Holidaymakers and first-time aerial photographers want a camera quadcopter that goes into a day bag, opens in seconds and shows its picture live on a phone. This product is for them. It carries only its own camera. The owner unfolds it by hand, flies it outdoors in dry weather from a small take-off mat, and changes the battery in the field without tools. It talks to its hand controller and to the phone in the licence-free 2.4 GHz band. An ordinary two-cell balance charger must fit the battery.

It sells at the lower end of the middle price range, so unit cost weighs heavily. Satellite positioning and a stabilised camera are not expected. We make components on our own lines and build our own tooling, so we can spread tooling over a long run. What we want to avoid is skilled handwork, adjustment and repair on each aircraft. Parts that owners break must be replaceable.

| Need | Target or limit |
|---|---|
| Yearly volume | 50,000 |
| Mass, ready to fly | at most 650 g |
| Folded, propellers fitted | within 220 x 155 x 100 mm |
| Open, propellers turning | within 550 x 550 x 100 mm |
| Full thrust | 3.2 N from each rotor |
| Supply | 7.4 V |
| Hover power | at most 75 W |
| Hover time on one charge | 20 min |
| Camera tilt in flight | level to straight down |
| Landing without damage | 1 m/s, on all feet |

---

**Hover power sets the propellers**

At 650 g the aircraft weighs 6.4 N. Each rotor lifts 1.6 N in hover, so 3.2 N gives two to one for climbing and control.

The 75 W decide the propeller. Four discs of 196 mm need an ideal 4 × T^1.5/√(2ρA) = 30 W, which at an assumed 40% overall efficiency is 75 W from the battery. Discs of 150 mm would need 98 W on the same terms. I take 196 mm, and estimate 5,700 rpm in hover and about 8,000 at full thrust.

Geared brushed motors are cheap, but they wear and add a gear stage to every arm. I choose direct-drive 2204 outrunners of 1,500 rpm per volt. At 8,000 rpm that takes 5.3 V, which leaves 2.1 of the 7.4 V for losses in windings and leads. I estimate 0.04 N m at full thrust against a 0.045 peak, which is 0.04/0.0064 = 6.3 A. The driver holds each motor to 7 A, so the pack gives 28 A at most. Its 2,000 mAh, 20 C cells allow 40.

Two cells hold 14.8 Wh. A fifth must stay in them, as running them flat ruins them, and 0.8 × 14.8/75 is under 10 minutes. A second pair adds 106 g to an estimated 565 g without wiring, which breaks the mass limit. I keep the mass and miss the hover time. Before release the pack must hold 75 × 20/60/0.8 = 31 Wh, so two cells of 4.2 Ah that still give 28 A. Today's kind would take 223 g, and only 191 are left for cells and wiring, so a lighter kind has to be chosen and the bay fitted to it.

**Four long arms beside a short body**

The arms reach 129 mm in front and 124.5 mm behind, and the folded length may be 220. In one level they would need over 253 mm end to end. Lying outside one another, they would add a 28 mm motor seat to each flank and pass 155 mm.

So they fold on two levels. The front motors sit 49 mm above the rear ones. When folded, the rear propeller's cap passes 8.3 mm below the front hinge's lug. The price is a 56 mm leg under each front motor and a fixed order: the rear arms fold first, because the legs swing in behind them.

One-piece propellers would stick out of the bag, so each blade swings on its own pivot and lies along the arm. Open, the closest discs are 53 mm apart.

**A hinge that stays open in flight**

Full thrust puts 3.2 N × 129 mm = 0.41 N m into a front hinge. A 3 mm steel pin, pressed into the arm, turns in bearings 18 mm apart, which makes 23 N at each. Rotor drag also twists every arm toward its folded position, with up to 0.045 N m.

A friction screw would hold only as well as the owner tightens it, and a latch adds a button to each arm. I use two acetal face cams and a coil spring of 30 to 36 N. The notches lie at least 7° past the stops, so the spring pulls the arm on to a moulded shoulder both open and folded. With 40° flanks at 4.2 mm radius, that pull is 30 × 4.2 × tan 40° = 0.11 N m, over twice the rotor's twist. Leaving the notch takes about 0.2 N m with friction, or 1.6 N at the motor, which is easy by hand.

A glass-filled nylon bridge ties the tops of both front hinges together, and an ABS yoke does the same behind. The springs load them for life. I estimate 0.4 mm of give in front, and twice that after creep, out of the spring's 2.8 mm of compression, so the pull falls to about 0.08 N m. The ABS yoke's give and creep are still to be worked out, and the pull behind with them.

The arm is an ABS channel, open below. Its neck has 3 mm flanks and a 2.4 mm roof, and a 1 x 6 x 85 mm carbon strip is glued along one flank.

**Blades, camera and battery**

A blade of about 3.5 g, centred 43 mm out, pulls 0.0035 × 0.043 × 838² = 106 N on its pivot at 8,000 rpm. Each 2.5 mm steel pin is therefore held at both ends, in the hub and in its cap. Hub, cap and blades are glass-filled nylon. A raised bar marks the clockwise blades and the two arms that take them.

A three-axis gimbal would steady the picture, but it costs too much here. One servo inside the camera housing turns it about two fixed drums. A 20 g camera balanced within 10 mm needs 0.002 N m, against the servo's rated 0.02. The bracket hangs on four hollow silicone balls. I estimate under 30 Hz for it, against 95 Hz from the rotors in hover.

A battery on a flying lead needs a door and careful fingers. Mine drops in from above on to six blade contacts, and its lid forms the rear of the back. A hook holds it. Pushing the tail pad 2.2 mm against 7 to 9 N frees it, and notches in the bay walls let two fingers lift it by its edge.

**What 50,000 a year asks of the shapes**

This volume carries injection tools for all the rigid plastic pieces; the film shims under the hinges are die-cut. The body splits into hull, canopy, belly, nose and tail. Shell walls are 1.8 mm, arm walls 1.6 to 3 mm, with mostly 1° of draft. Arm covers, legs and drums each serve left and right from one shape; the arms need mirrored tools. ABS covers the shells, and acetal the sliding cams and the battery release.

Motors, servo, camera module, cells, connectors, aerials, dowel pins, carbon strips and screws are bought.

**Wires and assembly**

The motor driver hangs under the battery deck, above vents in the belly. The flight board sits near the centre on its own silicone balls, and the video board behind the camera. Three motor leads run inside each arm and round the pin's boss, and leave through a wide window in the knuckle. Their path is longest with the arm open, so folding only slackens them.

The hull takes the flight board, nose, driver board and front arms, then the video board, camera and hinge bridge. The rear arms are built on to the belly cover, plugged in, and screwed on with it. Release, tail and canopy follow, then the propellers and the pack. Propellers come off with two screws each. The tail comes off before the belly, because the release spring bears on the yoke. A front arm means taking off the canopy, bridge, tail, belly and video board, a rear one the tail, belly and yoke. The pack is welded shut and is replaced whole.

**Check**

- Volume: every rigid plastic piece is laid out for moulding. Unit cost is still open, and has to be worked out before release.
- Mass, 650 g: an estimated 565 g without wiring, before the larger cells; to be weighed.
- Folded, 220 x 155 x 100 mm: met, about 197 x 138 x 90 mm with the blades along the arms.
- Open, 550 x 550 x 100 mm: met, 454 x 480 x 90 mm over the turning discs.
- Thrust, 3.2 N: to be tested on a stand.
- Supply, 7.4 V: met, with two cells in series.
- Hover power, 75 W: to be tested. The estimate sits on the limit at 650 g.
- Hover time, 20 min: missed, under 10 min.
- Tilt: met in hover, 0 to 90° down. In forward flight the nose dips and the view with it, so the range must be extended upward by that angle. The housing's rear edge passes 0.6 mm below the damper ends and 1.1 mm from the bracket's column. The 0.7 mm servo leads hang in that second gap, so their wear is to be tested.
- Landing at 1 m/s: to be tested. I estimate that a leg takes about 17 N, a landing at 1.2 m/s, before the knuckle yields.
- Folding and battery change without tools: met for the hinges, at about 1.6 N on each motor, and for the tail pad, at 7 to 9 N. The pull of the six contacts on two fingers is to be measured, and opening in seconds to be timed.
- Replaceable parts: met for propellers and legs, at two screws each, and for arms as above. The camera's drums are glued into its bracket, so the two are replaced together.
- No skilled handwork or adjustment: open. The pack's leads are soldered to its board, and a way to do that without skilled hands has to be planned.
- Ordinary balance charger: missed as it stands. The pack charges through its blade contacts, so the charger needs an adapter lead. Before release the pack must get a short lead with the three-way JST XH plug that small two-cell balance chargers take, tucked into a case wall that the bay covers in flight.
- Control and live picture at 2.4 GHz: to be tested. Each has its own foil aerial, one on the bulkhead ahead of the pack and one on the belly's floor.

The weak spots are the hover time, creep in the hinge caps, the fixed folding order and a camera that only tilts. The model still has the 2,000 mAh cells and the bay for them, and lacks the pack's charging lead and the camera's upward tilt.

design.py (build123d, millimetres) builds the pieces and their assembly, and ends with product, the parts list, where each made piece names the folder of its shop programs. Its other words: bodies: what moves as one, the first standing still; joins: how the copies of a body hold; joints: a tree, each at 0 in the pose drawn; stops: copies that meet at the end of a range; followers: pushed along until they touch; springs: their two ends; cables: drawn only; order: each copy with the way it comes from, and how far; show: about six seconds of the product at work; yearly: how many are made in a year; spec: the ratings, loads, sizes and flows of such a product; drives: what moves each axis; tools: tool points with their payload; balances: it walks, flies, swims or balances. Part 1 of 3:

FILE: design.py
"""Folding camera quadcopter: four outrunners on folding arms, a tilting nose camera and a drop-in battery pack.

The nose points to -y, so the aircraft's left side is +x. Handed pieces are drawn for the left side and mirrored.
"""

import math
from functools import cache
from types import SimpleNamespace

from build123d import *


# Moulding and fastening
WALL = 1.8
ARM_WALL = 1.6
DRAFT = 1
SLOPE = math.tan(math.radians(DRAFT))
GAP = 0.3  # between mouldings that move past each other
SEAM_GAP = 0.15  # between covers
SMALL = SimpleNamespace(d=1.7, length=5, head=3.2, high=1.4, pilot=1.3, clear=2.0, boss=4.0, well=4.0)  # thread-forming screw
LARGE = SimpleNamespace(d=2.2, length=6.5, head=4.2, high=1.8, pilot=1.7, clear=2.5, boss=5.0, well=5.0)  # thread-forming screw
M2 = SimpleNamespace(d=2, length=4, head=4.0, high=1.6, clear=2.3, well=4.4)  # ISO 7045 with a locking patch on the thread
COLLAR_H = 1.2  # round a screw boss: it locates the cover's boss

# Body levels
BELLY_Z = 11.2
BELLY_SEAM = 20
YOKE_Z = 25.8  # the belly cover's raised rim at the tail
DECK_Z = 48
FLOOR_Z = 55.7  # floor of the nose, level with the front hinge lugs
SEAM_Z = 72  # hull to canopy and pack lid

# Body plan: (y, half width) at the seam
NOSE, SHOULDER, WAIST, TAIL = (-80, 36.2), (-23, 40.6), (-6, 30), (84, 25.8)
LID_Y = 0  # canopy to pack lid
BROW = (21, -95)  # front corner of the canopy
TONGUE_HALF, TONGUE_Y, TONGUE_R = 16.3, -7.4, 4.5
SPINE_END = 72
# The back: y, height of the crest, half width of its flat, height of the eave
BACK_FRONT = [(-101, 79.8, 21.3, 73.4), (-80, 83.4, 22.8, 75.2), (-52, 85.6, 23.7, 75.6), (-23, 86.3, 24, 75)]
BACK_MIDDLE = [BACK_FRONT[-1], (-6, 86.3, 24.2, 77.5)]
BACK_REAR = [BACK_MIDDLE[-1], (23, 85.5, 23.8, 77), (55, 82.7, 22.8, 75.9), (90, 77.9, 21.8, 73.9)]
SKIRT_SLOPE = math.tan(math.radians(2))

# Hull
TUB_HALF, TUB_ROOM = 22.4, 20.9  # outside and inside at the belly seam
TUB_FRONT = [(BELLY_SEAM, -48.6), (44, -55), (50, -57.2), (53, -60), (54.5, -64)]  # (z, y) of the wall behind the camera
DECK_FRONT = -43
BULGE_FRONT = -17
BULKHEAD_Y, BULKHEAD_DRAFT = (LID_Y - 2.1, LID_Y - 0.2), 0.6  # at the deck
FLANGE = 1.4  # under the shoulders
FLOOR_TONGUE = (15, -85.4)  # half width, front end
YOKE_NOTCH = [(45, BELLY_SEAM), (47, YOKE_Z + 2), (59.5, 39.3), (95, 39.3)]  # (y, z)
VENT_AT, VENT_SIZE = (-31, 53.4), (5.5, 2.8, 1.3)  # (y, z) in the right flank; set back to clear the hinge lug
LUG_H, LUG_HALF = 6.5, 6  # front hinge lugs and their roots
CANOPY_SCREWS = [(29.2, -70.5), (31, -25)]
STOP_WEB = (10.5, -7)  # in an open front arm's frame: from here a rib braces its stop against the canopy's boss
NOSE_SCREW = (16, -75)
NOSE_TAB_Z, NOSE_TAB_T = 61.5, 1.6
BELLY_SCREWS = [(15, -16.5), (8, 56)]
BELLY_BOSS_Z = 19
TAIL_SCREW = (14, 60)  # (x, z)
TAIL_BOSS_Y = 89
BRIDGE_SCREWS = [(19, -60.5), (18.3, -37)]
FINGER_NOTCH = SimpleNamespace(y=23, top=32, bottom=22, deep=13, r=5)  # in each wall of the bay: fingers lift the pack by its lid's edge
PACK_GUIDE = SimpleNamespace(x=18, face=LID_Y + 0.6, high=6)  # two ribs at the bulkhead's foot keep the pack from tipping off its contacts

# Nose and tail
NOSE_FRONT = [(52, -88), (77.5, -98), (84, -94.6)]  # (z, y)
CHIN_Z = 57.4
EYE_AT, EYE_SIZE, EYE_TURN, EYE_TILT = (28.3, -93.2, 75), (9.4, 4.8, 2.2), 20, 30  # nose window: seat, (width, height, radius)
EYE_BOARD = (25.5, -84.5, 70.3)  # face of its lamp board
CHEEK = SimpleNamespace(x=25, z=(60, 70.5), back=4.5, deep=0.5, r=2.5)  # the sunk panel round each corner of the nose
TAIL_ROWS = [(YOKE_Z - 2, 22.4, 96), (46, 25.2, 95.4), (64, 25.6, 92.8), (81, 25.9, 87.4)]  # z, half width, y
TAIL_CHAMFER = 5.2

# Belly cover and rear hinge yoke
EAR_BOTTOM = 8.5
EAR_PLAN = [(20, 45.5, 0), (30.6, 49.5, 6), (38.8, 59, 10), (39, 76, 10), (34, 85, 3), (20, 85, 0)]
PAD_PLAN = [(21, 47.3, 0), (30.5, 50.7, 2), (37, 59.6, 3), (36.4, 88.8, 1.5), (25.2, 96.5, 0.6), (25.2, TAIL[0] - 0.4, 0), (21, TAIL[0] - 0.4, 0)]
PAD_TOP, PAD_EAVE = 39, 37.2
YOKE_SPAN = (60, 80)
YOKE_SCREWS = [(6, 65), (17, 75)]
WEB_T = 1.3  # ribs that lead each hinge spring's lasting force from its lug and its cap to the screws
WEB_END = (25, 89.8)  # in the belly's rear wall

# Arms, each in its own frame: x from the hinge to the motor. turn: the way it folds; z0: underside of the knuckle
KNUCKLE_R, KNUCKLE_H, NECK = 8.5, 10, 6
NECK_ROOF, NECK_FLANK, NECK_BLEND = 2.4, 3, 4  # the neck carries the arm's whole moment, so its flanks are thick down to their edges
FLANK_X, FLANK_R = (2.5, 20, 30), 3.1  # each flank's round end, and where its taper starts and ends
SEAT_R, SEAT_RECESS, SEAT_FLOOR = 14.3, 2.5, 1.6
COVER_T = 1.4
STOP_RIB, STOP_LEDGE = (17, 19.2), (24, 44)  # where a folded front arm and a folded rear arm meet the body
FRONT = SimpleNamespace(
    name="front", hinge=(31, -48.5), heading=-43.5, reach=129, fold=127, turn=1, z0=56, half=6.5, seat=(56, 70), skew=-0.6, slot=(11.6, -1.5),
    step=(19, 22, 53.5),  # the underside drops between these two x to this z
    beam=[(17, 70.2, 3.5, 1), (56, 70.3, 3.5, 1), (99, 73.5, 3.8, 1), (115, 69.7, 0.9, 0.9)],  # x, top, chamfer at -y, chamfer at +y
)
REAR = SimpleNamespace(
    name="rear", hinge=(30, 71), heading=37.5, reach=124.5, fold=121, turn=-1, z0=13, half=7.4, seat=(8.5, 21), skew=1.0, slot=(13.5, 2.5),
    step=(24, 27, 9.7),
    beam=[(19, 25.5, 1, 2.8), (60, 25.2, 1, 2.8), (95.6, 24.8, 1, 2.6), (96.2, 23.9, 1, 2.3), (104, 20.7, 0.9, 0.9)],
)
ARM_LINE = (-5.4, 0.3)  # y and depth of the fine line along a rear arm's top
COVER_SCREW_IN = 34  # from each end of the arm
SEAT_SCREW = (1, 9.4)  # from the motor's axis
CUP_TOP, LEG_CUP_TOP, CUP_FLOOR = 2.7, 5.2, 1.1  # screw cups in covers and legs, above their underside
LEG_CHEEK = SimpleNamespace(x=(-7, 5.2), y=(3.45, 5))  # from the middle of the shank
STRIP = SimpleNamespace(x=7, length=85, thick=1, high=6, y=2.35, z=1.6, ribs=(60, 80))  # carbon stiffener, glued along a flank of the neck
WIRE_WINDOW = 212  # the knuckle is open from a flank's round end to this angle, so no edge meets the leads in folding
# Angle, thickness and reach of the ribs on the pin's boss, clear of the leads; the thick two take the arm's moment to the neck's roof and flank
KNUCKLE_RIBS = [(0, 2.4, KNUCKLE_R), (-50, NECK_FLANK, KNUCKLE_R - 1.2), (-125, 1.2, KNUCKLE_R - 1.2)]
LEAD_D, LEAD_Y, NECK_LEAD_Y, LEAD_Z = 1.2, 3.3, 2.2, 2.15  # thin-walled 22 AWG motor leads, stacked on edge in an arm
ARM_FORK_X, REAR_FORK = 42, (17.3, 48)  # slotted ribs for the leads in each arm and in the belly
LEAD_GRIP = LEAD_D - 0.15  # their slots squeeze the insulation
HAND_MARK = (4, 1, 0.4)  # a raised bar on each clockwise blade, and on the two arms that take them
LAMP_NOSE = SimpleNamespace(reach=16.5, half=7.6, top=68.5, r=3, turn=16)  # turned from the arm toward the line of flight
LENS_SIZE, LENS_Z, LENS_R, LENS_PROUD = (11.6, 5.4, 2), 62.5, 16, 0.9
LAMP_BOARD, LAMP_BOARD_R = (10, 8, 1), 1
LAMP_BOARD_X = 10.5  # from the motor's axis
LEG_X, LEG_SIZE, LEG_RAKE = -1, (14.4, 10), 14
FOOT_X, FOOT_SIZE, FOOT_TAPER, FOOT_WALL = -15.5, (23, 7), 6, 1.2  # under a rear arm, from its motor's axis

# Arm hinge: pin, face cams and spring, all greased at assembly
PIN_D, PIN_L, PIN_DEPTH = 3, 22, 4.8  # ISO 2338 dowel
PIN_GRIP, PIN_PLAY = 0.04, 0.1  # it is pressed into the knuckle, and turns in the lug and the cap, 18 apart
PIN_BOSS_D, CAP_GAP = 6, 0.2
SHIM_T, SHIM_D = 0.3, 6.4  # only the pin's boss bears on it, so the spring makes little drag
SWING_R = 10.6  # room round a knuckle for its wires
CAM_D, CAM_PLAY, TRACK_PLAY = 8.6, 0.2, 0.15
CAM_LUG = SimpleNamespace(reach=5.9, width=2, high=3.2, point=0.6)  # two radial lugs key each cam, which is right either way round
TRACK_H, FOLLOWER_H = 2.6, 2
LOBE_H, LOBE_FLAT, LOBE_ANGLE, LOBE_R = 1, 0.6, 40, 4.2
CAM_BIAS = 7  # each notch lies past its stop by more than the play of both keys, so the cams pull the arm on to it
NOTCH_SPAN = FRONT.fold + 2 * CAM_BIAS
CAM_LIFT = round(LOBE_R * math.sin(math.radians(CAM_BIAS)) * math.tan(math.radians(LOBE_ANGLE)), 2)
HINGE_SPRING = SimpleNamespace(wire=0.9, outer=7.6, coils=2, free=8.4, fitted=5.6)  # 30 to 36 N: 0.2 N m to leave a notch
SPRING_SEAT = KNUCKLE_H + CAM_LIFT + FOLLOWER_H + HINGE_SPRING.fitted  # above the knuckle's underside
CUP_D, GUIDE_D, GUIDE_Z = 12.6, 5.2, 14

# Motor, 2204 outrunner; z from its mounting face
BELL_D, BELL_Z, BELL_H = 27, 3.1, 11
HUB_SEAT_Z = 13.6
STATOR_D, STACK_Z, STACK_H, TEETH, POLES = 22, 5.5, 4, 12, 14
SHAFT_D, BEARING_D, BEARING_H = 3, 7, 3  # 683ZZ ball bearings
MOTOR_BOLT_R = 8  # three M2 in the base, two in the bell
SPIGOT_D, SPIGOT_H = 7, 0.8  # turned on the bell; it centres the propeller

# Propeller; z from the hub's underside
HUB_D, HUB_T = 23, 2.3
PIVOT_X, EYE_R, EYE_H, END_PLAY = 8.5, 6.2, 4.1, 0.25
EYE_STEP = (4.7, 0.4)  # radius and height of the boss on the eye, under the cap
HUB_CAP_HALF, HUB_CAP_T = 5, 1.9
HUB_CAP_Z = HUB_T + EYE_H + END_PLAY
BLADE_PIN = SimpleNamespace(d=2.5, length=7, head=4.4, high=0.8)  # knurled where it sits in the hub
BLADE_SWING, PEG_SPAN, PEG_R, PEG_H = 95, 36, (3.2, 4.5), 1  # the peg that ends a blade's fold
PROP_R, PROP_PITCH = 98, 90
# Blade: radius, leading edge, trailing edge, height of the leading edge above the eye's middle, thickness
BLADE_ROWS = [(12, 3.2, -3.2, 0.2, 2.8), (16, 5.3, -5.8, 1, 2.5), (21, 8, -9.6, 2.3, 2.2),
              (27, 10.3, -12.7, 3, 2), (35, 11.2, -13.6, 3, 1.8), (45, 11, -13.2, 2.8, 1.6),
              (56, 10.4, -12.1, 2.4, 1.5), (67, 9.4, -10.8, 1.9, 1.4), (78, 8, -9.1, 1.4, 1.3), (88, 6.6, -7.3, 1, 1.2), (PROP_R, 4.9, -5.3, 0.6, 1.1)]
BLADE_SHARES = (0, 0.025, 0.1, 0.27, 0.5, 0.75, 0.9, 0.965, 1)  # of the chord, from the leading edge
BLADE_FULLNESS = (0, 0.2, 0.7, 1, 0.85, 0.45, 0.15, 0, 0)  # a round nose and a tapered tail
BLADE_LEAST = (0.3, *[0.9] * 7, 0.4)  # thickness: the mould fills no less, except in the narrow bevels at both edges
PROP_ANGLES = {"front": 41, "rear": -44}

# Camera; its own frame has the tilt axis as x
TILT_AT = (0, -82, 31.5)
CAMERA_SIZE, CAMERA_FRONT, CAMERA_BACK = (33, 28, 5), -15, 11
BEZEL_SIZE, BEZEL_W = (26.4, 15.4, 4.5), 1.4
LENS_BARREL_D, FACE_SLOT_AT, FACE_SLOT_SIZE = 8.4, (-8, 0), (3.6, 7, 1)
TRUNNION_D, JOURNAL_D = 14, 7
FORK_X, FORK_T, DRUM_D, DRUM_X = 19, 2, 19, 27.3
CAMERA_SCREWS = [(-11, -8), (11, 8.3)]  # (x, z)
SERVO_SIZE, SERVO_END, SPLINE_D, SPLINE_END = (18.5, 8.2, 16), 12.5, 3.9, 16
SERVO_SHOULDER, SERVO_RIBS = SERVO_END - 2.5, (-4, 8.5)
MODULE_Y, HOLDER_SIZE, HOLDER_FACE = -5.5, 9, -9.5  # back of the sensor board, and its square lens holder
# Hollow balls of 30 Shore A: the camera swings on them under 30 Hz and the flight board under 60, against the rotors' 90 to 133
DAMPER = SimpleNamespace(head=4.6, tip=1.2, neck=3, grip=1.6, shoulder=4, ball=7.6, high=2, wall=0.5, gap=3)
CAMERA_DAMPERS = [(10, -73), (10, -81.5)]
PLATE_Z = FLOOR_Z - DAMPER.grip - DAMPER.gap  # top of the bracket's plate
COLUMN_Y, COLUMN_HALF, COLUMN_BOTTOM = (-64.5, -57.5), 7.5, 15
PLATE_HALF, PLATE_FRONT, PLATE_RIM = 15.8, -87.3, (1.2, 1.6)  # the rim's width and height; it hides the dampers
FORK_HALF_H, BAND = 6.5, 0.8  # the fork runs on round the column as a raised band
RIBBON_W, SERVO_LEAD_X = 12.5, -7.8  # 24 ways at 0.5 pitch; the servo's three wires run beside it
LEAD_SLOT_X = (SERVO_LEAD_X - 1.7, RIBBON_W / 2 + 0.75)  # in the camera's back, the bracket and the hull
LEAD_SLOT_W, LEAD_SLOT_Y, LEAD_SLOT_Z = 3.6, -67.5, 6.2  # the servo's plug passes too

# Battery pack and its release
CELL_SIZE, CELL_Y, TAPE_T = (42, 60, 10), 42.2, 1
CELL_PAD = (36, 52, 3)
PACK_Z, PACK_WALL, PACK_INSET = DECK_Z, 1.3, WALL + 0.2
PACK_RIBS, CATCH_H = (22, 42, 61), 2.4  # ribs beside the cells, which carry the board; the ledge that the hook holds
BUTTON_Y, RING_D, BUTTON_D = 53, 14.6, 10.4
SWITCH_H, SWITCH_TRAVEL = 4.3, 0.25
BUTTON_FLANGE, BUTTON_PLAY, RING_FLANGE = (12.4, 0.95), 0.35, (16.4, 0.9)  # diameter and thickness
BUTTON_KEY, KEY_PLAY = (1.2, 1.3), 0.2  # width and height of the rib that keeps the button's slanted top in line with the lid
CONTACT_Y, CONTACT_SIZE, CONTACT_PITCH = 7.5, (16, 6), 2.5  # six blades: two plus, charge, cell tap, two minus
SOCKET_H, CONTACT_REACH = 9, 5.5
RELEASE_SIZE, RELEASE_Z, RELEASE_Y, RELEASE_TRAVEL = (18, 16, 3), 36.6, (89, 98.4), 2.2
HOOK_Y, HOOK_T, HOOK_HALF, HOOK_ARM = 76.5, 1.8, 5, 2.6
BARB, BARB_Z, RAMP_H, RAMP_ANGLE = 1.5, PACK_Z + CATCH_H + 0.25, 4, 30
HOOK_TOP = BARB_Z + 0.4 + RAMP_H
RELEASE_SPRING = SimpleNamespace(wire=0.6, outer=5.6, coils=10, free=24.4, fitted=16.7, z=35)  # 7 to 9 N

# Boards: half width, front y, rear y, underside z, thickness
DRIVER = SimpleNamespace(half=19.5, front=-13, rear=52, z=40.4, t=1.6, screws=[(16.5, -10), (16.5, 49)])
VIDEO = SimpleNamespace(half=20, front=-46, rear=-20, z=40.8, t=1.2, screws=[(16, -40), (-16, -23.5)])
FLIGHT = SimpleNamespace(half=14.7, front=-43.5, rear=-3, z=DECK_Z + DAMPER.gap, t=DAMPER.grip, dampers=[(11.7, -32), (11.7, -6.5)])
PACK_BOARD = SimpleNamespace(half=23, front=4.5, rear=63, z=73, t=1.2, pegs=[(13, 27), (13, 54)], hole=2)  # its bare underside leaves the cells 2.7 to swell
MOTOR_PLUG = SimpleNamespace(x=15.8, y={"front": 7.5, "rear": 31.5}, pitch=3, socket=8.5, mated=17.6)  # Molex Micro-Fit 3.0, three ways, under the driver board
LAMP_PLUGS = {"arm": (10.6, -40.3), "nose": (3.6, -40.3)}  # JST SH, two ways, on each side of the flight board
SH_HEIGHT, COAX_HEIGHT = 6.3, 2  # mated JST SH and U.FL plugs
LAMP_LEADS = [(-1.2, -2.4), (1.2, -2.4)]  # on a lamp board
PACK_PADS = {"cell plus": (13.5, CONTACT_Y), "cell middle": (-1.6, 10.8), "cell minus": (-13.5, CONTACT_Y),
             **{name: (k * CONTACT_PITCH, CONTACT_Y) for name, k in (("pack plus", 2), ("charge", 0.5), ("tap", -0.5), ("pack minus", -2))}}
PLUGS = {"driver": (0, -9.5), "flight to driver": (0, -16.5), "flight to video": (4.6, -34.3), "flight to servo": (-4.6, -34.3), "radio aerial": (-11.8, -16),
         "video": (-14, -42), "ribbon": (0, -45), "video aerial": (6.5, -26)}
BOARD_R = 1.5
AERIAL_SIZE, VIDEO_AERIAL_Y = (20, 7, 0.4), -12  # one on the bulkhead, one on the belly's floor

# ---------------------------------------------------------------- Shapes that the pieces are built from

def spot(axis, u, v, w):
    """A point at (u, v) in the plane square to the axis, at w along it."""
    return Vector({"z": (u, v, w), "y": (u, w, v), "x": (w, u, v)}[axis])


def both(half):
    """A whole outline, or a pattern, from its +x half."""
    return [*half, *((-p[0], *p[1:]) for p in reversed(half))]


def oblong(width, height, r=0, at=(0, 0)):
    return [(at[0] + i * width / 2, at[1] + j * height / 2, r) for i, j in ((1, -1), (1, 1), (-1, 1), (-1, -1))]


def span(u0, u1, v0, v1, r=0):
    return oblong(u1 - u0, v1 - v0, r, ((u0 + u1) / 2, (v0 + v1) / 2))


def polar(r, angle, at=(0, 0)):
    return at[0] + r * math.cos(math.radians(angle)), at[1] + r * math.sin(math.radians(angle))


def between(rows, u, column=1):
    """The value at u on straight lines through the rows."""
    a, b = next(((a, b) for a, b in zip(rows, rows[1:]) if u <= b[0]), rows[-2:])
    return a[column] + (b[column] - a[column]) * (u - a[0]) / (b[0] - a[0])


def outline(corners, place, grow=0):
    """A closed wire through corners (u, v) or (u, v, radius), moved outward by grow; place(u, v) puts it in space."""
    points = [Vector(c[0], c[1]) for c in corners]
    hand = math.copysign(1, sum(a.cross(b).Z for a, b in zip(points, points[1:] + points[:1])))
    edges, ends = [], []
    for k, (corner, p) in enumerate(zip(corners, points)):
        into, out = (p - points[k - 1]).normalized(), (points[(k + 1) % len(points)] - p).normalized()
        turn = math.atan2(into.cross(out).Z, into.dot(out))
        p += (into + out).cross(Vector(0, 0, hand)) * (grow / (1 + into.dot(out)))
        r = max(corner[2] + grow * math.copysign(1, turn * hand), 0.2) if len(corner) > 2 and corner[2] else 0
        lead = r * math.tan(abs(turn) / 2)
        middle = p + (out - into).normalized() * (r / math.cos(turn / 2) - r) if r else p
        ends.append([place(q.X, q.Y) for q in (p - into * lead, middle, p + out * lead)])
    for (start, middle, end), (following, *_) in zip(ends, ends[1:] + ends[:1]):
        if (end - start).length > 1e-5:
            edges.append(Edge.make_three_point_arc(start, middle, end))
        if (following - end).length > 1e-5:
            edges.append(Edge.make_line(end, following))
    return Wire(edges)


def section(corners, w, axis="z", grow=0):
    return outline(corners, lambda u, v: spot(axis, u, v, w), grow)


def lofted(sections, ruled=True):
    """A solid through sections."""
    return Part([Solid.make_loft(sections, ruled)])


def prism(corners, start, end, axis="z", draft=DRAFT, grow=0):
    """An outline drawn from start to end along an axis. It has its size at start and narrows by the draft."""
    first, loss = section(corners, start, axis, grow), abs(end - start) * math.tan(math.radians(draft))
    return lofted([first, section(corners, end, axis, grow - loss)]) if draft else Part([Solid.extrude(Face(first), spot(axis, 0, 0, end - start))])


def post(d, start, end, axis="z", draft=DRAFT):
    """A round boss or core pin from start to end along an axis. It is d across at start and narrows by the draft."""
    length, plane = abs(end - start), Plane(spot(axis, 0, 0, start), z_dir=spot(axis, 0, 0, end - start))
    return Part([Solid.make_cone(d / 2, d / 2 - length * math.tan(math.radians(draft)), length, plane) if draft else Solid.make_cylinder(d / 2, length, plane)])


def block(x=(-200, 200), y=(-200, 200), z=(-200, 200)):
    """A box between two limits on each axis; one left out reaches past the whole body."""
    return Part([Solid.make_box(x[1] - x[0], y[1] - y[0], z[1] - z[0], Plane((x[0], y[0], z[0])))])


def web(a, b, start, end):
    """A rib between two points of the plan; it is WEB_T thick at its free edge, which lies at start."""
    heading = math.degrees(math.atan2(b[1] - a[1], b[0] - a[0]))
    return Location((*a, 0), (0, 0, heading)) * prism(span(0, math.dist(a, b), -WEB_T / 2, WEB_T / 2), start, end, draft=-0.6)


def turned(profile, start=0, angle=360):
    """A profile of (radius, z) revolved about z."""
    return Part([Solid.revolve(Face(outline(profile, lambda r, z: Vector(*polar(r, start), z))), angle, Axis.Z)])


def feature(shape):
    """The same shape as a feature of the part being built, like Box or Cylinder: it takes a mode and follows Locations."""
    return lambda *sizes, mode=Mode.ADD, **named: BasePartObject(shape(*sizes, **named), mode=mode)


Lofted, Prism, Post, Block, Turned = map(feature, (lofted, prism, post, block, turned))


def pilot(screw, mouth, way, depth, axis="z"):
    """The cored hole for a thread-forming screw, with its lead-in; it runs from the mouth the given way."""
    return post(screw.pilot + 0.04, mouth, mouth + way * depth, axis, 0.6) + post(screw.pilot + 0.5, mouth, mouth + way * 0.4, axis, 35)


def mirrored(part):
    with BuildPart() as other:
        add(part.mirror(Plane.XZ))
    return other.part


def pair(part):
    """A feature of the left side, and its twin on the right."""
    return [part, part.mirror(Plane.YZ)]


def on_arm(arm, x, y, fold=0):
    """Where a point of a left arm lies in the body's plan."""
    heading = arm.heading + arm.turn * fold
    return polar(y, heading + 90, polar(x, heading, arm.hinge))


CUT, KEEP = Mode.SUBTRACT, Mode.INTERSECT


# ---------------------------------------------------------------- The body's skin

def half_width(y):
    return between([NOSE, SHOULDER, WAIST, TAIL], y)


def crest(y):
    return between(BACK_FRONT + BACK_REAR, y)


def roof_corners(y, top, flat, eave):
    return [(half_width(y) - (eave - SEAM_Z) * SKIRT_SLOPE, eave, 1.8), (flat, top, 2.6)]


@cache
def back(inset=0):
    """The faceted back from nose to tail, reaching a little below the seam; with an inset, the room under it."""
    low = 6
    with BuildPart() as skin:
        for rows in (BACK_FRONT, BACK_MIDDLE, BACK_REAR):
            Lofted([section(both([(half_width(r[0]) + low * SKIRT_SLOPE, SEAM_Z - low), *roof_corners(*r)]), r[0], "y", -inset) for r in rows], ruled=len(rows) == 2)
    return skin.part


def canopy_plan(rear):
    """What belongs to the canopy, seen from above: its front edge is a blunt V."""
    return both([BROW, (NOSE[1] + 10, NOSE[0] + 10), (NOSE[1] + 10, rear)])


def tongue_plan():
    return span(-TONGUE_HALF, TONGUE_HALF, TONGUE_Y, 20, TONGUE_R)


CANOPY_BOSS_Z = SEAM_Z + 1.4


def make_canopy():
    with BuildPart() as canopy:
        add(back())
        Block(z=(0, SEAM_Z), mode=CUT)
        add(back(WALL), mode=CUT)
        with BuildPart(mode=Mode.PRIVATE) as inside:
            with Locations(*both(CANOPY_SCREWS)):
                Post(SMALL.boss + 0.3, 90, CANOPY_BOSS_Z, draft=0.6)
            for y in (-64, -32):  # roof ribs
                Prism(span(-26, 26, y - 0.5, y + 0.5), 88, crest(y) - 4, draft=0.6)
            add(back(WALL / 2), mode=KEEP)
        add(inside.part)
        with Locations(*both(CANOPY_SCREWS)):
            add(pilot(SMALL, CANOPY_BOSS_Z, 1, 4.5), mode=CUT)
        Prism(canopy_plan(LID_Y - SEAM_GAP), 60, 95, draft=0, grow=-SEAM_GAP / 2, mode=KEEP)
        Prism(tongue_plan(), 80, 95, draft=0, grow=SEAM_GAP, mode=CUT)
    return canopy.part


@cache
def nose(inset=0):
    """The nose with its leaning face and round corners."""
    with BuildPart() as skin:
        rows = [*BACK_FRONT[:2], (-70, crest(-70) + 0.3, 23.2, 75.4)]
        lean = (SEAM_Z - FLOOR_Z + WALL) * SLOPE
        chin = [(-101, CHIN_Z + 1), (NOSE[0], FLOOR_Z - WALL)]
        Lofted([section(both([(half_width(r[0]) - lean, between(chin, r[0]), 2.2), (half_width(r[0]), SEAM_Z), *roof_corners(*r)]), r[0], "y", -inset)
                for r in rows], ruled=False)
        Lofted([section(both([(33, y, 10), (43, -66)]), z, grow=-inset * 1.1) for z, y in NOSE_FRONT], mode=KEEP)
    return skin.part


def eye_place(side):
    """The seat of a nose window: z looks out through it."""
    return Pos(side * EYE_AT[0], *EYE_AT[1:]) * Rotation(0, 0, side * EYE_TURN) * Rotation(90 - EYE_TILT, 0, 0)


def eye_scoop(grow=0):
    """The notch in the nose's left corner, down to the window's slanted seat."""
    x, y, z = EYE_AT
    notch = prism(span(x - 4.6, x + 15, z - 2.2, z + 15, 1.8), y + 6, y - 12, "y", -DRAFT, grow) & eye_place(1) * block(z=(-grow, 30))
    return notch - prism(canopy_plan(0), 60, 95, draft=0, grow=1.2 - grow)


def eye_opening():
    x, y, z = EYE_AT
    return prism(oblong(4.6, 2.2, 1, (x - 0.9, z)), y + 5, y - 4, "y", -DRAFT)


def cheek_panel():
    """The sunk panel on the nose's left corner; it opens forward."""
    (low, high), front = CHEEK.z, NOSE_FRONT[1][1] - 2
    corners = [(front, low - 0.6), *((between(NOSE_FRONT, z) + CHEEK.back, z, CHEEK.r) for z in (low, high)), (front, high + 0.4)]
    inboard = prism(span(CHEEK.x, 45, low - 2, high + 2), NOSE[0], front, "y", -DRAFT)
    return (prism(corners, CHEEK.x - 1, 45, "x", 0) & inboard) - nose(CHEEK.deep)


def make_nose_cap():
    with BuildPart() as cap:
        add(nose())
        add(nose(WALL), mode=CUT)
        with BuildPart(mode=Mode.PRIVATE) as inside:
            add(pair(eye_scoop(1.4)))
            for x, z in both([(EYE_BOARD[0] + offset, EYE_BOARD[2] - 1.5) for offset in (-4, 4)]):  # ribs for the lamp boards
                Prism(oblong(1.3, 4.4, 0, (x, z)), EYE_BOARD[1], -100, "y", -0.6)
            add(nose(WALL / 2), mode=KEEP)
        add(inside.part)
        Block(y=(NOSE[0] - SEAM_GAP / 2, 0), mode=CUT)
        add(pair(prism(oblong(6.4, NOSE_TAB_T - 0.06, 0, (NOSE_SCREW[0], NOSE_TAB_Z + NOSE_TAB_T / 2)), NOSE_SCREW[1] + 3, -100,
                       "y", -0.6) & (nose(WALL / 2) + block(y=(NOSE[0], 0)))))  # screw tabs
        with Locations(*both([NOSE_SCREW])):
            Post(SMALL.clear, NOSE_TAB_Z - 1, NOSE_TAB_Z + 3, draft=0, mode=CUT)
        Prism(canopy_plan(0), SEAM_Z, 95, draft=0, grow=SEAM_GAP / 2, mode=CUT)
        Prism(floor_tongue_plan(), 50, FLOOR_Z + 2.5, draft=0, grow=SEAM_GAP, mode=CUT)
        add(pair(eye_scoop()), mode=CUT)
        add(pair(eye_opening()), mode=CUT)
        add(pair(cheek_panel()), mode=CUT)
    return cap.part


def make_nose_window():
    with BuildPart() as window:
        Lofted([section(oblong(*EYE_SIZE), z, grow=grow) for z, grow in ((0, 0), (0.9, -0.05), (1.3, -0.5), (1.5, -1.4))])
    return window.part


@cache
def tail(inset=0):
    with BuildPart() as skin:
        Lofted([section(both([(half + 0.4, 76), (half - 0.2, y - TAIL_CHAMFER, 2), (half - TAIL_CHAMFER, y, 2.5)]), z, grow=-inset) for z, half, y in TAIL_ROWS],
               ruled=False)
        sections = []
        for y, rise in ((79, -0.1), (99, 0.3)):
            top, flat, eave = (between(BACK_REAR, y, k) for k in (1, 2, 3))
            reach = 10 / (half_width(y) - flat)
            sections.append(section(both([(flat + 10, YOKE_Z + rise), (flat + 10, top - (top - eave) * reach), (flat, top, 2.6)]), y, "y", -inset))
        Lofted(sections, mode=KEEP)
    return skin.part


def release_outline():
    return oblong(*RELEASE_SIZE, (0, RELEASE_Z))


def tail_vents():
    return [prism(oblong(5, 1.6, 0.7, (side * 15, z)), 90, 100, "y", 0) for side in (1, -1) for z in range(32, 52, 4)]


def make_tail_cap():
    with BuildPart() as cap:
        add(tail())
        add(tail(WALL), mode=CUT)
        with BuildPart(mode=Mode.PRIVATE) as inside:
            Prism(release_outline(), 98, RELEASE_Y[0], "y", grow=1.6)  # sleeve that guides the release
            with Locations(*[(x, 0, z) for x, z in both([TAIL_SCREW])]):
                Post(SMALL.well + 2.8, 98, TAIL_BOSS_Y, "y")
            add(tail(WALL / 2), mode=KEEP)
        add(inside.part)
        Block(y=(0, TAIL[0]), mode=CUT)
        Prism(release_outline(), RELEASE_Y[0] - 1, 100, "y", -0.6, grow=0.2, mode=CUT)
        with Locations(*[(x, 0, z) for x, z in both([TAIL_SCREW])]):
            Post(SMALL.well, TAIL_BOSS_Y + 1.2, 100, "y", -DRAFT, mode=CUT)
            Post(SMALL.clear, TAIL_BOSS_Y - 1, TAIL_BOSS_Y + 2, "y", 0, mode=CUT)
        add(tail_vents(), mode=CUT)
    return cap.part


# ---------------------------------------------------------------- Hull

def tub_half(z):
    return TUB_HALF + (z - BELLY_SEAM) * SLOPE


def tub(inset=0, bottom=0):
    """The narrow lower body, whose front wall sweeps up over the camera."""
    rows = [(BELLY_SEAM - bottom, TUB_FRONT[0][1] + bottom * 0.27), *TUB_FRONT[1:], (SEAM_Z + inset, TUB_FRONT[-1][1] - 0.4)]
    return lofted([section(both([(tub_half(z), y, 4.5), (tub_half(z), 95)]), z + (inset * 0.6 if 48 < z < 60 else 0), grow=-inset) for z, y in rows])


def nose_block_plan():
    """The hull ahead of the front arms, at the seam. Its slanted rear faces stop the open arms."""
    offset = NECK - (SEAM_Z - FRONT.z0) * SLOPE + 0.02
    return both([(half_width(-90), -90), (*on_arm(FRONT, 14.4, -offset), 0.8), on_arm(FRONT, -9, -offset)])


def bulge_plan():
    return both([(20, BULGE_FRONT - 9), (half_width(LID_Y), LID_Y, 5), (half_width(95), 95)])


def bulge(inset=0):
    """The battery bay, which stands out over the rear arms."""
    bevel = 1 - inset / WALL  # inside, the floor meets the walls squarely, so the pack seats on it
    rows = ((DECK_Z - WALL + inset, 0.42 + 2 * bevel), (DECK_Z - 0.7 + inset * 0.7, 0.41 + 0.6 * bevel), (DECK_Z + 1.2 + inset * 0.4, 0.385),
            (SEAM_Z + inset, -inset * SLOPE))
    return lofted([section(bulge_plan(), z, grow=-inset - less) for z, less in rows])


def floor_tongue_plan():
    return both([(*FLOOR_TONGUE, 6), (FLOOR_TONGUE[0] + 0.6, NOSE[0] + 2)])


def swing_rooms():
    """The openings in which the front knuckles and their wires turn."""
    blunt = prism(span(TUB_ROOM - 1, TUB_HALF + 3, FRONT.hinge[1], FRONT.hinge[1] + 6), FLOOR_Z, SEAM_Z + 20, draft=-0.6)  # the wall ends square beside the leads
    return pair(Pos(*FRONT.hinge) * post(2 * SWING_R, FLOOR_Z, SEAM_Z + 20, draft=-0.6) + blunt)


def finger_notches():
    n, flare = FINGER_NOTCH, (FINGER_NOTCH.top - FINGER_NOTCH.bottom) / 2 / FINGER_NOTCH.deep
    corners = both([(n.bottom / 2, SEAM_Z - n.deep, n.r), (n.top / 2 + 2 * flare, SEAM_Z + 2)])
    return pair(Pos(0, n.y) * prism(corners, TUB_HALF, 45, "x", 0))


def upper_room(inset=WALL):
    """The hull's inside above the deck, with the well in front of it."""
    with BuildPart() as room:
        add(tub(inset, 3))
        Block(y=(DECK_FRONT, 200), z=(0, DECK_Z - WALL + inset), mode=CUT)
        add(bulge(inset))
        Prism(nose_block_plan(), SEAM_Z + inset, FLOOR_Z - WALL + inset, grow=-inset)
        Prism(span(-50, 50, TAIL[0] - inset, 120), SEAM_Z + 3, 40, draft=-0.6, mode=CUT)
    return room.part


def lead_slot(middle):
    """The way for the camera's ribbon and the servo's lead."""
    return span(*LEAD_SLOT_X, middle - LEAD_SLOT_W / 2, middle + LEAD_SLOT_W / 2, 1)


def deck_openings():
    holes = [prism(oblong(CONTACT_SIZE[0] + 0.6, CONTACT_SIZE[1] + 0.6, 0.5, (0, CONTACT_Y)), 45, 50, draft=0)]
    holes.append(prism(oblong(14, 7, 1, PLUGS["flight to driver"]), 45, 50, draft=0))
    holes += [prism(oblong(24, 2.5, 1.2, (0, y)), 45, 50, draft=0) for y in range(18, 46, 9)]  # cooling for the pack
    for places, top in ((FLIGHT.dampers, DECK_Z), (CAMERA_DAMPERS, FLOOR_Z)):  # spot-faced from below to the dampers' grip
        seat = post(DAMPER.neck, top - 3, top + 1, draft=0) + post(DAMPER.head + 0.8, top - DAMPER.grip, top - WALL - 0.1, draft=-30)
        holes += [Pos(x, y) * seat for x, y in both(places)]
    holes.append(prism(lead_slot(LEAD_SLOT_Y), 53, 57, draft=0))
    return holes


def flank_vent():
    """Lets the outside air's pressure in to the barometer."""
    x = -tub_half(VENT_AT[1])
    return prism(oblong(*VENT_SIZE, VENT_AT), x - 1, x + WALL + 0.4, "x", 0)


def lead_fork(x, y, floor, arm, wall):
    """A slotted rib from the floor to the wall, which holds the three leads of a motor."""
    bed = arm.z0 + LEAD_Z - LEAD_D / 2 - 0.05
    rib = prism(span(x - 2.1, wall, y - 0.8, y + 0.8), floor - 0.5, bed + 3 * LEAD_D + 0.8, draft=0.6)
    return rib - prism(oblong(LEAD_GRIP, 4, 0, (x, y)), bed, bed + 6, draft=-0.6)


BRIDGE_Z = FRONT.z0 + KNUCKLE_H + CAP_GAP


def make_hull():
    deck_under = DECK_Z - WALL
    with BuildPart() as hull:
        add(tub())
        add(bulge())
        Prism(nose_block_plan(), SEAM_Z, FLOOR_Z - WALL)
        Prism(both([(half_width(-64), -64), SHOULDER[::-1], WAIST[::-1], (half_width(LID_Y + 3), LID_Y + 3)]), SEAM_Z, SEAM_Z - FLANGE, draft=0, grow=-0.05)
        with Locations(*both([FRONT.hinge])):  # hinge lugs
            Post(2 * KNUCKLE_R, FLOOR_Z, FLOOR_Z - LUG_H)
        add(pair(prism(span(TUB_HALF - 1, FRONT.hinge[0], FRONT.hinge[1] - LUG_HALF, FRONT.hinge[1] + LUG_HALF), FLOOR_Z, FLOOR_Z - LUG_H)))
        add(pair(prism([on_arm(FRONT, 2, -7.5), (20, -60), (20, -43), (23.4, -43), on_arm(FRONT, -4, 5)], FLOOR_Z, FLOOR_Z - WALL, draft=0)))
        stop = FRONT.half - (SEAM_Z - FLANGE - FRONT.step[2]) * SLOPE + 0.02  # rib that stops a folded arm
        add(pair(prism([on_arm(FRONT, x, y, FRONT.fold) for x, y, _ in span(*STOP_RIB, stop, stop + 4.6)], SEAM_Z - FLANGE, 59)))
        add(upper_room(), mode=CUT)
        Block(y=(-200, NOSE[0]), mode=CUT)
        Prism(floor_tongue_plan(), FLOOR_Z, FLOOR_Z - WALL, draft=0)
        Prism(span(-TUB_ROOM, TUB_ROOM, DECK_FRONT - 1, 100), BELLY_SEAM - 1, deck_under, draft=0.6, mode=CUT)
        Block(y=(TAIL[0], 200), mode=CUT)
        Prism([(YOKE_NOTCH[0][0] - 0.25, BELLY_SEAM - 1), *YOKE_NOTCH[1:], (95, BELLY_SEAM - 1)], -40, 40, "x", 0, mode=CUT)

        # Bulkhead in front of the pack, up to the canopy
        with BuildPart(mode=Mode.PRIVATE) as bulkhead:
            Prism(span(-32, 32, *BULKHEAD_Y), DECK_Z, 84, draft=BULKHEAD_DRAFT)
            add(bulge(WALL / 2) - block(z=(SEAM_Z - 0.5, 90)) + back(WALL + SEAM_GAP), mode=KEEP)
        add(bulkhead.part)
        guide, top = PACK_GUIDE, DECK_Z + PACK_GUIDE.high
        ramp = [(LID_Y - 1, DECK_Z - 1), (guide.face, DECK_Z - 1), (guide.face - 0.07, top), (LID_Y - 1, top + 4)]
        add(pair(prism(oblong(1.6, 6, 0, (guide.x, LID_Y)), DECK_Z - 0.5, top + 5, draft=0.6) & prism(ramp, 0, 30, "x", 0)))
        add(finger_notches(), mode=CUT)

        # Bosses above the deck
        for x, y in both(BRIDGE_SCREWS):
            add(Pos(x, y) * post(LARGE.boss, BRIDGE_Z, DECK_Z - 0.5, draft=-DRAFT) & (tub(WALL / 2) + block(z=(FLOOR_Z - 1, 90))))
            add(Pos(x, y) * pilot(LARGE, BRIDGE_Z, -1, 9), mode=CUT)
        add(pair(prism(span(19.5, 22.3, BRIDGE_SCREWS[1][1] - 1.6, BRIDGE_SCREWS[1][1] + 1.6), DECK_Z - 0.5, BRIDGE_Z - 1, draft=0.6)))
        with Locations(*both([NOSE_SCREW])):
            Post(SMALL.boss, NOSE_TAB_Z, FLOOR_Z - 0.5, draft=-DRAFT)
            add(pilot(SMALL, NOSE_TAB_Z, -1, 5), mode=CUT)
        add(pair(web(on_arm(FRONT, *STOP_WEB), CANOPY_SCREWS[0], SEAM_Z - 1, FLOOR_Z - 0.5)))
        for x, y in both(CANOPY_SCREWS):
            mouth = FLOOR_Z - WALL if y < DECK_FRONT else SEAM_Z - FLANGE
            with Locations((x, y)):
                Post(SMALL.well + 2.4, CANOPY_BOSS_Z + COLLAR_H, mouth + 1, draft=-0.6)
                Post(SMALL.boss + 0.2, CANOPY_BOSS_Z, CANOPY_BOSS_Z + 2, draft=-5, mode=CUT)
                Post(SMALL.well, CANOPY_BOSS_Z - 1.2, mouth - 0.1, draft=-0.6, mode=CUT)
                Post(SMALL.clear, SEAM_Z, CANOPY_BOSS_Z + 1, draft=0, mode=CUT)
        add(swing_rooms(), mode=CUT)
        add(pair(Pos(*FRONT.hinge) * turned([(3, FLOOR_Z - LUG_H - 0.5), (3.1, FLOOR_Z - 2.4), (6.6, FLOOR_Z - 2.4), (6.7, FLOOR_Z - LUG_H - 0.5)])), mode=CUT)
        with Locations(*both([FRONT.hinge])):
            add(pin_seat(FLOOR_Z, FRONT.z0 - PIN_DEPTH), mode=CUT)

        # Bosses under the deck
        for places, z in ((both(DRIVER.screws), DRIVER.z + DRIVER.t), (VIDEO.screws, VIDEO.z + VIDEO.t)):
            with Locations(*places):
                Post(SMALL.boss, z, deck_under + 0.5, draft=-DRAFT)
                add(pilot(SMALL, z, 1, 4.8), mode=CUT)
        with Locations(*[(-x, y) for x, y in VIDEO.screws]):
            Post(2.4, VIDEO.z + VIDEO.t, deck_under + 0.5, draft=-DRAFT)
        for x, y in both(BELLY_SCREWS):
            with Locations((x, y)):
                Post(LARGE.boss - 0.2, BELLY_BOSS_Z, deck_under + 0.5, draft=-0.6)
                add(pilot(LARGE, BELLY_BOSS_Z, 1, 12), mode=CUT)
        add(pair(prism(span(BELLY_SCREWS[0][0] + 1.5, TUB_ROOM + 0.7, BELLY_SCREWS[0][1] - 0.8, BELLY_SCREWS[0][1] + 0.8),
                       deck_under + 0.5, BELLY_SEAM + 1, draft=0.6)))
        with Locations(*[(x, 0, z) for x, z in both([TAIL_SCREW])]):
            Post(SMALL.boss, TAIL_BOSS_Y, TAIL[0] - 0.5, "y", -DRAFT)
            add(pilot(SMALL, TAIL_BOSS_Y, -1, 5, "y"), mode=CUT)

        add(deck_openings(), mode=CUT)
        add(hook_slot(), mode=CUT)
        add(flank_vent(), mode=CUT)
    return hull.part


def hook_slot():
    """The way in for the release's hook; its front end stops the stroke."""
    return prism(span(-HOOK_HALF - GAP, HOOK_HALF + GAP, HOOK_Y - RELEASE_TRAVEL, 90), 44, HOOK_TOP + GAP, draft=0)


def pin_seat(mouth, floor):
    way = math.copysign(1, floor - mouth)
    return post(PIN_D + PIN_PLAY, mouth, floor, draft=0) + post(PIN_D + 0.7, mouth, mouth + way * 0.4, draft=40)


# ---------------------------------------------------------------- Belly cover and hinge caps

EAR_Z = REAR.z0 - SHIM_T


def belly_body(inset=0):
    rows = ((BELLY_Z + inset, 2.6, -44.2, 89.5), (BELLY_Z + 0.9 + inset * 0.7, 1, -45.8, 91), (BELLY_Z + 2.8 + inset * 0.4, 0.1, -47, 92.2),
            (BELLY_SEAM, 0, TUB_FRONT[0][1], 94.2), (YOKE_Z + inset, -0.1, -50, 96))
    with BuildPart() as body:
        Lofted([section(both([(TUB_HALF - less, front, 4.5), (TUB_HALF - less, rear - TAIL_CHAMFER, 2), (TUB_HALF - less - TAIL_CHAMFER, rear, 2.5)]),
                        z, grow=-inset) for z, less, front, rear in rows])
        Prism(both([(18, 66), on_arm(REAR, -3, NECK - 0.6), (*on_arm(REAR, 12.2, NECK - 0.6), 0), (35.4, 88, 2), (20, 92.5, 0)]),
              YOKE_Z + inset, BELLY_Z + inset, grow=-inset)
    return body.part


def stop_ledge_plan():
    """The ledge in the plane of the floor that stops a folded rear arm."""
    flank = REAR.half - (EAR_Z - REAR.step[2]) * SLOPE + 0.02
    near, far = (on_arm(REAR, x, -flank, REAR.fold) for x in STOP_LEDGE)
    return [(19, near[1]), near, (*far, 1.5), (19, far[1] - 7)]


def rear_swing():
    """What the left rear arm sweeps above its lug. The slanted wall stops it when open."""
    wall, front = TUB_HALF - 0.15, stop_ledge_plan()[-1][1]
    inside, end = TUB_HALF - WALL - 1, REAR.hinge[1] - 6.5  # the wall ends square beside the leads
    plan = [(wall, front), (60, front), on_arm(REAR, 30, NECK + 0.02), on_arm(REAR, 0, NECK + 0.02), (inside, REAR.hinge[1]), (inside, end), (wall, end)]
    return prism(plan, EAR_Z, 40, draft=-0.6) + Pos(*REAR.hinge) * post(2 * SWING_R, EAR_Z, 40, draft=-0.6)


def belly_rim_cut():
    """Lowers the rim ahead of the rear hinges."""
    return prism([(-70, BELLY_SEAM), (YOKE_NOTCH[0][0] + SEAM_GAP, BELLY_SEAM), (YOKE_NOTCH[1][0], YOKE_Z + 1), (-70, YOKE_Z + 1)], -60, 60, "x", 0)


def belly_vents():
    return [prism(oblong(11, 2, 0.9, (side * 7.5, y)), 9, 14, draft=0) for side in (1, -1) for y in (*range(-38, -22, 5), *range(-4, 42, 5))]

def make_belly_cover():
    with BuildPart() as belly:
        add(belly_body())
        add(pair(prism(EAR_PLAN, EAR_Z, EAR_BOTTOM)))
        add(pair(prism(stop_ledge_plan(), EAR_Z, BELLY_Z)))
        for plan in (EAR_PLAN, stop_ledge_plan()):
            add(pair(prism(plan, EAR_Z, EAR_Z + 2.5, draft=0) & block(x=(0, TUB_HALF - 0.1))))
        add(belly_body(WALL), mode=CUT)
        add(pair(rear_swing()), mode=CUT)
        add(pair(ear_pocket()), mode=CUT)
        add(belly_rim_cut(), mode=CUT)
        add(pair(lead_fork(*REAR_FORK, BELLY_Z + WALL, REAR, TUB_HALF - 1.2)))
        y, boss = REAR.hinge[1], YOKE_SCREWS[1]
        add(web(*both([boss]), YOKE_Z - 1.5, EAR_Z - 0.5))
        add(pair(web(boss, WEB_END, YOKE_Z - 1.5, EAR_Z - 0.5)))
        for dy in (-5, 0, 5):  # under the floor, from lug to lug
            add(web(*both([(EAR_PLAN[2][0] - 0.7, y + dy)]), EAR_BOTTOM, BELLY_Z + 0.3))
        with Locations(*both([REAR.hinge])):
            Post(6, EAR_Z - 1, REAR.z0 - PIN_DEPTH - 1.2)
            add(pin_seat(EAR_Z, REAR.z0 - PIN_DEPTH), mode=CUT)
        with Locations(*both(YOKE_SCREWS)):
            Post(LARGE.boss, YOKE_Z, EAR_Z - 0.5, draft=-0.6)
            add(pilot(LARGE, YOKE_Z, -1, 11), mode=CUT)
        with Locations(*both(BELLY_SCREWS)):
            Post(LARGE.well + 2.2, BELLY_BOSS_Z + COLLAR_H, EAR_Z - 0.5, draft=-DRAFT)
            Post(LARGE.boss + 0.05, BELLY_BOSS_Z, BELLY_BOSS_Z + 2, draft=-5, mode=CUT)
            Post(LARGE.well, BELLY_BOSS_Z - WALL, BELLY_Z - 1, draft=-DRAFT, mode=CUT)
            Post(LARGE.clear, BELLY_Z, BELLY_BOSS_Z + 1, draft=0, mode=CUT)
        add(belly_vents(), mode=CUT)
    return belly.part


def ear_pocket():
    return prism([(23.5, EAR_PLAN[0][1] + 1.3), *EAR_PLAN[1:-1], (23.5, EAR_PLAN[-1][1])], EAR_BOTTOM - 1, BELLY_Z - 0.1, grow=-1.3)


def cam_angle(arm):
    """How the follower's ridge lies in the body's plan."""
    return arm.heading + arm.turn * (NOTCH_SPAN / 2 - CAM_BIAS)


def lug_plan(grow=0):
    """Both lugs of a cam, along y."""
    return oblong(CAM_LUG.width + 2 * grow, 2 * (CAM_LUG.reach + grow))


def cap_frame(arm):
    return Location((*arm.hinge, 0), (0, 0, cam_angle(arm)))


LUG_SLOT_H = 4.5


def cartridge_room(arm, top, slot_top):
    """The left hinge's pocket for follower, spring and pin; the spring's room is cored up to top."""
    mouth = arm.z0 + KNUCKLE_H
    with BuildPart() as room:
        Post(CAM_D + CAM_PLAY + 0.1, mouth, mouth + 3.6, draft=0.5)
        Post(CAM_D + 1.3, mouth, mouth + 0.6, draft=40)
        with Locations(Rotation(0, 0, cam_angle(arm))):  # the slots' mouths take the lugs' points, and turn the follower into line
            Prism(lug_plan(CAM_PLAY / 2 + 0.03), mouth, slot_top, draft=0.5)
            Prism(lug_plan(0.6), mouth, mouth + 0.6, draft=40)
        Post(HINGE_SPRING.outer + 0.8, mouth + 3, top)
        Post(GUIDE_D, arm.z0 + GUIDE_Z, top + 1, draft=-DRAFT, mode=CUT)
        if top > arm.z0 + SPRING_SEAT:  # four ribs seat the spring
            with PolarLocations(0, 2, angular_range=180):
                Prism(oblong(10, 1), arm.z0 + SPRING_SEAT, top + 1, draft=-0.6, mode=CUT)
        add(pin_seat(arm.z0 + GUIDE_Z, arm.z0 - PIN_DEPTH + PIN_L + GAP))
    return Pos(*arm.hinge) * room.part


BRIDGE_T = 1.8


def make_hinge_bridge():
    """Holds the top of both front hinges."""
    (x, y), roof = FRONT.hinge, FRONT.z0 + SPRING_SEAT
    (x0, y0), (x1, y1) = BRIDGE_SCREWS
    with BuildPart() as bridge:
        Prism(both([(x0 + 2.8, y0 - 3.2, 2.5), (x0 + 2.8, y - 5.5, 1), (x, y - 6.5), (x, y + 6.5), (x1 + 2.8, y + 4.4, 1), (x1 + 2.8, y1 + 3.2, 2.5)]),
              BRIDGE_Z, BRIDGE_Z + BRIDGE_T, draft=0)
        for edge in (y0 - 4, y1 + 4):
            Prism(oblong(28, 18, 4, (0, edge)), BRIDGE_Z - 1, BRIDGE_Z + 3, draft=0, mode=CUT)
        for side in (1, -1):
            Prism(oblong(2 * x - 5, 1.8, 0, (0, y + side * 3.2)), BRIDGE_Z + 1, roof + 1)
        with Locations(*both([FRONT.hinge])):
            Post(2 * KNUCKLE_R - 1.6, BRIDGE_Z, BRIDGE_Z + BRIDGE_T + 0.2, draft=0)
            Turned([(0, BRIDGE_Z + 1), (CUP_D / 2, BRIDGE_Z + 1), (CUP_D / 2 - 0.1, BRIDGE_Z + 4.8), (5.3, BRIDGE_Z + 5.6), (5.2, roof + 1.2, 1.2), (0, roof + 1.2)])
        slot_top = FRONT.z0 + KNUCKLE_H + LUG_SLOT_H
        add(pair(cap_frame(FRONT) * prism(lug_plan(1.3), BRIDGE_Z + 1, slot_top + 1.1)))
        add(pair(cartridge_room(FRONT, roof, slot_top)), mode=CUT)
        with Locations(*both(BRIDGE_SCREWS)):
            Post(LARGE.clear, BRIDGE_Z - 1, BRIDGE_Z + 3, draft=0, mode=CUT)
    return bridge.part


def yoke_body(inset=0):
    with BuildPart() as body:
        Prism(both([(PAD_PLAN[0][0], YOKE_SPAN[0]), *PAD_PLAN, (PAD_PLAN[0][0], YOKE_SPAN[1])]), YOKE_Z - inset, PAD_TOP + 1, grow=-inset * 0.8)
        Prism([(40, 20), (47, YOKE_Z + 1.7), (59.6, PAD_TOP, 2), (100, PAD_TOP), (100, 20)], -45, 45, "x", 0, grow=-inset, mode=KEEP)
        Prism(both([(42, 18), (42, PAD_EAVE - 1.2), (27.5, PAD_TOP + 0.5)]), 35, 105, "y", 0, grow=-inset, mode=KEEP)
    return body.part


def make_hinge_yoke():
    """The two rear shoulders, tied through the hull; they hold the top of the rear hinges."""
    with BuildPart() as yoke:
        add(yoke_body())
        add(yoke_body(WALL), mode=CUT)
        rim = REAR.z0 + KNUCKLE_H + CAP_GAP
        cup = post(CUP_D - 0.4, rim, PAD_TOP, draft=-1.2) + prism(lug_plan(1.4), rim, PAD_TOP, draft=-0.6)
        add(pair(cap_frame(REAR) * cup & (yoke_body(WALL / 2) + block(z=(0, YOKE_Z)))))
        boss, wall = YOKE_SCREWS[1], (PAD_PLAN[0][0] + WALL / 2, YOKE_SPAN[0] + WALL / 2)
        for a, b in ((boss, REAR.hinge), (wall, (PAD_PLAN[2][0] - WALL / 2, wall[1]))):
            add(pair(web(a, b, YOKE_Z + 0.2, PAD_TOP) & yoke_body(WALL / 2)))
        add(pair(cartridge_room(REAR, PAD_EAVE - 1.2, PAD_EAVE - 1.5)), mode=CUT)
        with Locations(*both(YOKE_SCREWS)):
            Post(LARGE.well + 2.4, YOKE_Z, PAD_TOP - 0.5, draft=-0.6)
            Post(LARGE.well, YOKE_Z + WALL, PAD_TOP + 1, draft=-0.6, mode=CUT)
            Post(LARGE.clear, YOKE_Z - 1, YOKE_Z + 2, draft=0, mode=CUT)
        seat, r = YOKE_SPAN[1], RELEASE_SPRING.outer / 2 + 0.15  # cradle for the release's spring
        Prism(span(-r - 1.3, r + 1.3, seat - 1, seat + 2.5), YOKE_Z, RELEASE_SPRING.z + 1.5)
        Prism(span(-r, r, seat - 0.1, seat + 4), RELEASE_SPRING.z - r, PAD_TOP, draft=-0.6, mode=CUT)
        skid_top = RELEASE_Z + RELEASE_SIZE[1] / 2 - HOOK_ARM - 0.15  # skids carry the hook when the pack presses on it
        add(pair(prism(span(2.8, 4.4, HOOK_Y - RELEASE_TRAVEL, seat - 0.6), PAD_TOP - 0.5, skid_top)))
    return yoke.part


def lobe(length):
    """A V ridge along x that hangs from z = 0."""
    reach = LOBE_FLAT / 2 + LOBE_H / math.tan(math.radians(LOBE_ANGLE))
    return prism(both([(LOBE_FLAT / 2, -LOBE_H), (reach, 0), (reach, 0.5)]), -length, length, "x", 0)


def track_key(grow=0, top=0):
    """The track cam's disc and lugs, below z = 0; the lugs lie along x, between the notches."""
    return post(CAM_D + 2 * grow, -TRACK_H, top, draft=0) + Rotation(0, 0, 90) * prism(lug_plan(grow), -TRACK_H, top, draft=0)


def make_track_cam():
    with BuildPart() as cam:
        add(track_key())
        chamfer(cam.faces().sort_by(Axis.Z)[0].edges(), 0.3)
        for side in (1, -1):
            add(Rotation(0, 0, side * NOTCH_SPAN / 2) * lobe(6), mode=CUT)
        Post(PIN_D + 0.2, -TRACK_H, 0, draft=0, mode=CUT)
    return cam.part


def make_follower_cam():
    lug = CAM_LUG
    pointed = both([(lug.width / 2, 0), (lug.width / 2, lug.high - lug.point), (lug.width / 2 - lug.point, lug.high)])
    with BuildPart() as cam:
        add(lobe(6))
        Post(2 * LOBE_R, -2, 2, draft=0, mode=KEEP)
        Post(CAM_D, 0, FOLLOWER_H, draft=0)
        Prism(pointed, -lug.reach, lug.reach, "y", 0)
        Post(HINGE_SPRING.outer + 0.6, FOLLOWER_H, lug.high, draft=-10, mode=CUT)
        Post(PIN_D + 0.2, -2, FOLLOWER_H, draft=0, mode=CUT)
    return cam.part


def coil(spring):
    with BuildPart() as tube:
        with BuildSketch():
            Circle(spring.outer / 2)
            Circle(spring.outer / 2 - spring.wire, mode=CUT)
        extrude(amount=spring.fitted)
    return tube.part


def make_hinge_spring():
    return coil(HINGE_SPRING)


def make_release_spring():
    return coil(RELEASE_SPRING)


def make_hinge_shim():
    with BuildPart() as shim:
        with BuildSketch():
            Circle(SHIM_D / 2)
            Circle(PIN_D / 2 + 0.1, mode=CUT)
        extrude(amount=SHIM_T)
    return shim.part


def make_hinge_pin():
    with BuildPart() as pin:
        Post(PIN_D, 0, PIN_L, draft=0)
        chamfer(pin.edges().filter_by(GeomType.CIRCLE), 0.3)
    return pin.part


# ---------------------------------------------------------------- Arms

def underside(arm):
    """(x, z) along the arm's lower edge."""
    start, end, z = arm.step
    return [(-20, arm.z0), (start, arm.z0), (end, z), (arm.reach - 22, arm.seat[0]), (arm.reach + 30, arm.seat[0])]


def below(arm, rise=0):
    return prism([*((x, z + rise) for x, z in underside(arm)), (arm.reach + 30, -20), (-20, -20)], -40, 40, "y", 0)


def cover_top(arm, x):
    return between(underside(arm), x) + COVER_T + 0.05


def arm_plan(arm, inset, z0, z1):
    """Knuckle, neck and motor seat, drafted upward; their sizes hold at the knuckle's underside."""
    flare = 125

    def head(r, blend):
        """Half of a round end about the origin, from its blend with the neck to the x axis."""
        x, y = polar(r, flare)
        return [(x - (y - NECK) / math.tan(math.radians(flare - 90)), NECK, blend),
                *((*polar(r / math.cos(math.radians(flare / 4)), flare * k / 4), r) for k in (3, 1))]

    half = [*((-x, y, r) for x, y, r in reversed(head(KNUCKLE_R, NECK_BLEND))), *((arm.reach + x, y, r) for x, y, r in head(SEAT_R, 12))]
    return prism([*half, *((x, -y, r) for x, y, r in reversed(half))], z0, z1, grow=(arm.z0 - z0) * SLOPE - inset)


def lamp_frame(side=1):
    """On a front motor's axis, in its arm's frame; x looks out through the lamp."""
    return Location((FRONT.reach, 0, 0), (0, 0, -side * LAMP_NOSE.turn))


def beam(arm, inset=0):
    """The chamfered beam, which starts with a slanted step clear of the shoulder."""
    low, sections = arm.step[2] - 4, []
    for k, (x, top, minus, plus) in enumerate(arm.beam):
        width = lambda z: arm.half - (z - arm.step[2]) * SLOPE
        corners = [(width(low), low), (width(top - plus), top - plus, 0.8), (width(top) - plus, top, 0.8),
                   (minus - width(top), top, 0.8), (-width(top - minus), top - minus, 0.8), (-width(low), low)]
        if inset:
            corners = [(y + math.copysign(0.3, y), z) for y, z, *_ in corners]
            corners = [(y, z - (1.2 if j in (1, 4) else 0)) for j, (y, z) in enumerate(corners)]
        shear = (lambda y, z: x + 1.5 * inset + arm.skew * y + 0.22 * (z - top)) if k == 0 else (lambda y, z: x + (top - z) * SLOPE)
        sections.append(outline(corners, lambda y, z: Vector(shear(y, z), y, z), -inset))
    return lofted(sections)


def arm_body(arm):
    with BuildPart() as body:
        add(arm_plan(arm, 0, arm.seat[0] - 6, max(arm.seat[1], arm.z0 + KNUCKLE_H)))
        Block(x=(-20, 40), z=(arm.z0 + KNUCKLE_H, 100), mode=CUT)
        Block(x=(40, arm.reach - 30), z=(arm.z0 + 6, 100), mode=CUT)
        Block(x=(40, 200), z=(arm.seat[1], 100), mode=CUT)
        add(beam(arm))
        if arm is FRONT:
            with Locations(lamp_frame()):
                Prism(span(3, LAMP_NOSE.reach, -LAMP_NOSE.half, LAMP_NOSE.half, LAMP_NOSE.r), arm.z0, LAMP_NOSE.top)
        add(below(arm), mode=CUT)
    return body.part


def motor_z(arm):
    return arm.seat[1] - SEAT_RECESS


def arm_room(arm, wall=ARM_WALL):
    """The channel for the leads, open below."""
    low, seat_ceiling = arm.seat[0] - 5, motor_z(arm) - SEAT_FLOOR * wall / ARM_WALL
    with BuildPart() as room:
        Block(x=(-20, 40), z=(low - 1, arm.z0 + KNUCKLE_H - NECK_ROOF * wall / ARM_WALL))
        Block(x=(40, 200), z=(low - 1, seat_ceiling))
        add(beam(arm, wall) - block(x=(arm.reach - 17, 200)))
        add(arm_plan(arm, wall, low, 80 if arm is FRONT else 30), mode=KEEP)
        Post(2 * KNUCKLE_R - 2.4 + wall, arm.z0 + KNUCKLE_H - TRACK_H - 1.2 * wall / ARM_WALL, 90, draft=-DRAFT, mode=CUT)
    return room.part


def cover_screws(arm):
    """(x, y, z of the cup's top) of the two screws along the beam."""
    return [(x, 0, between(underside(arm), x) + CUP_TOP) for x in (COVER_SCREW_IN, arm.reach - COVER_SCREW_IN)]
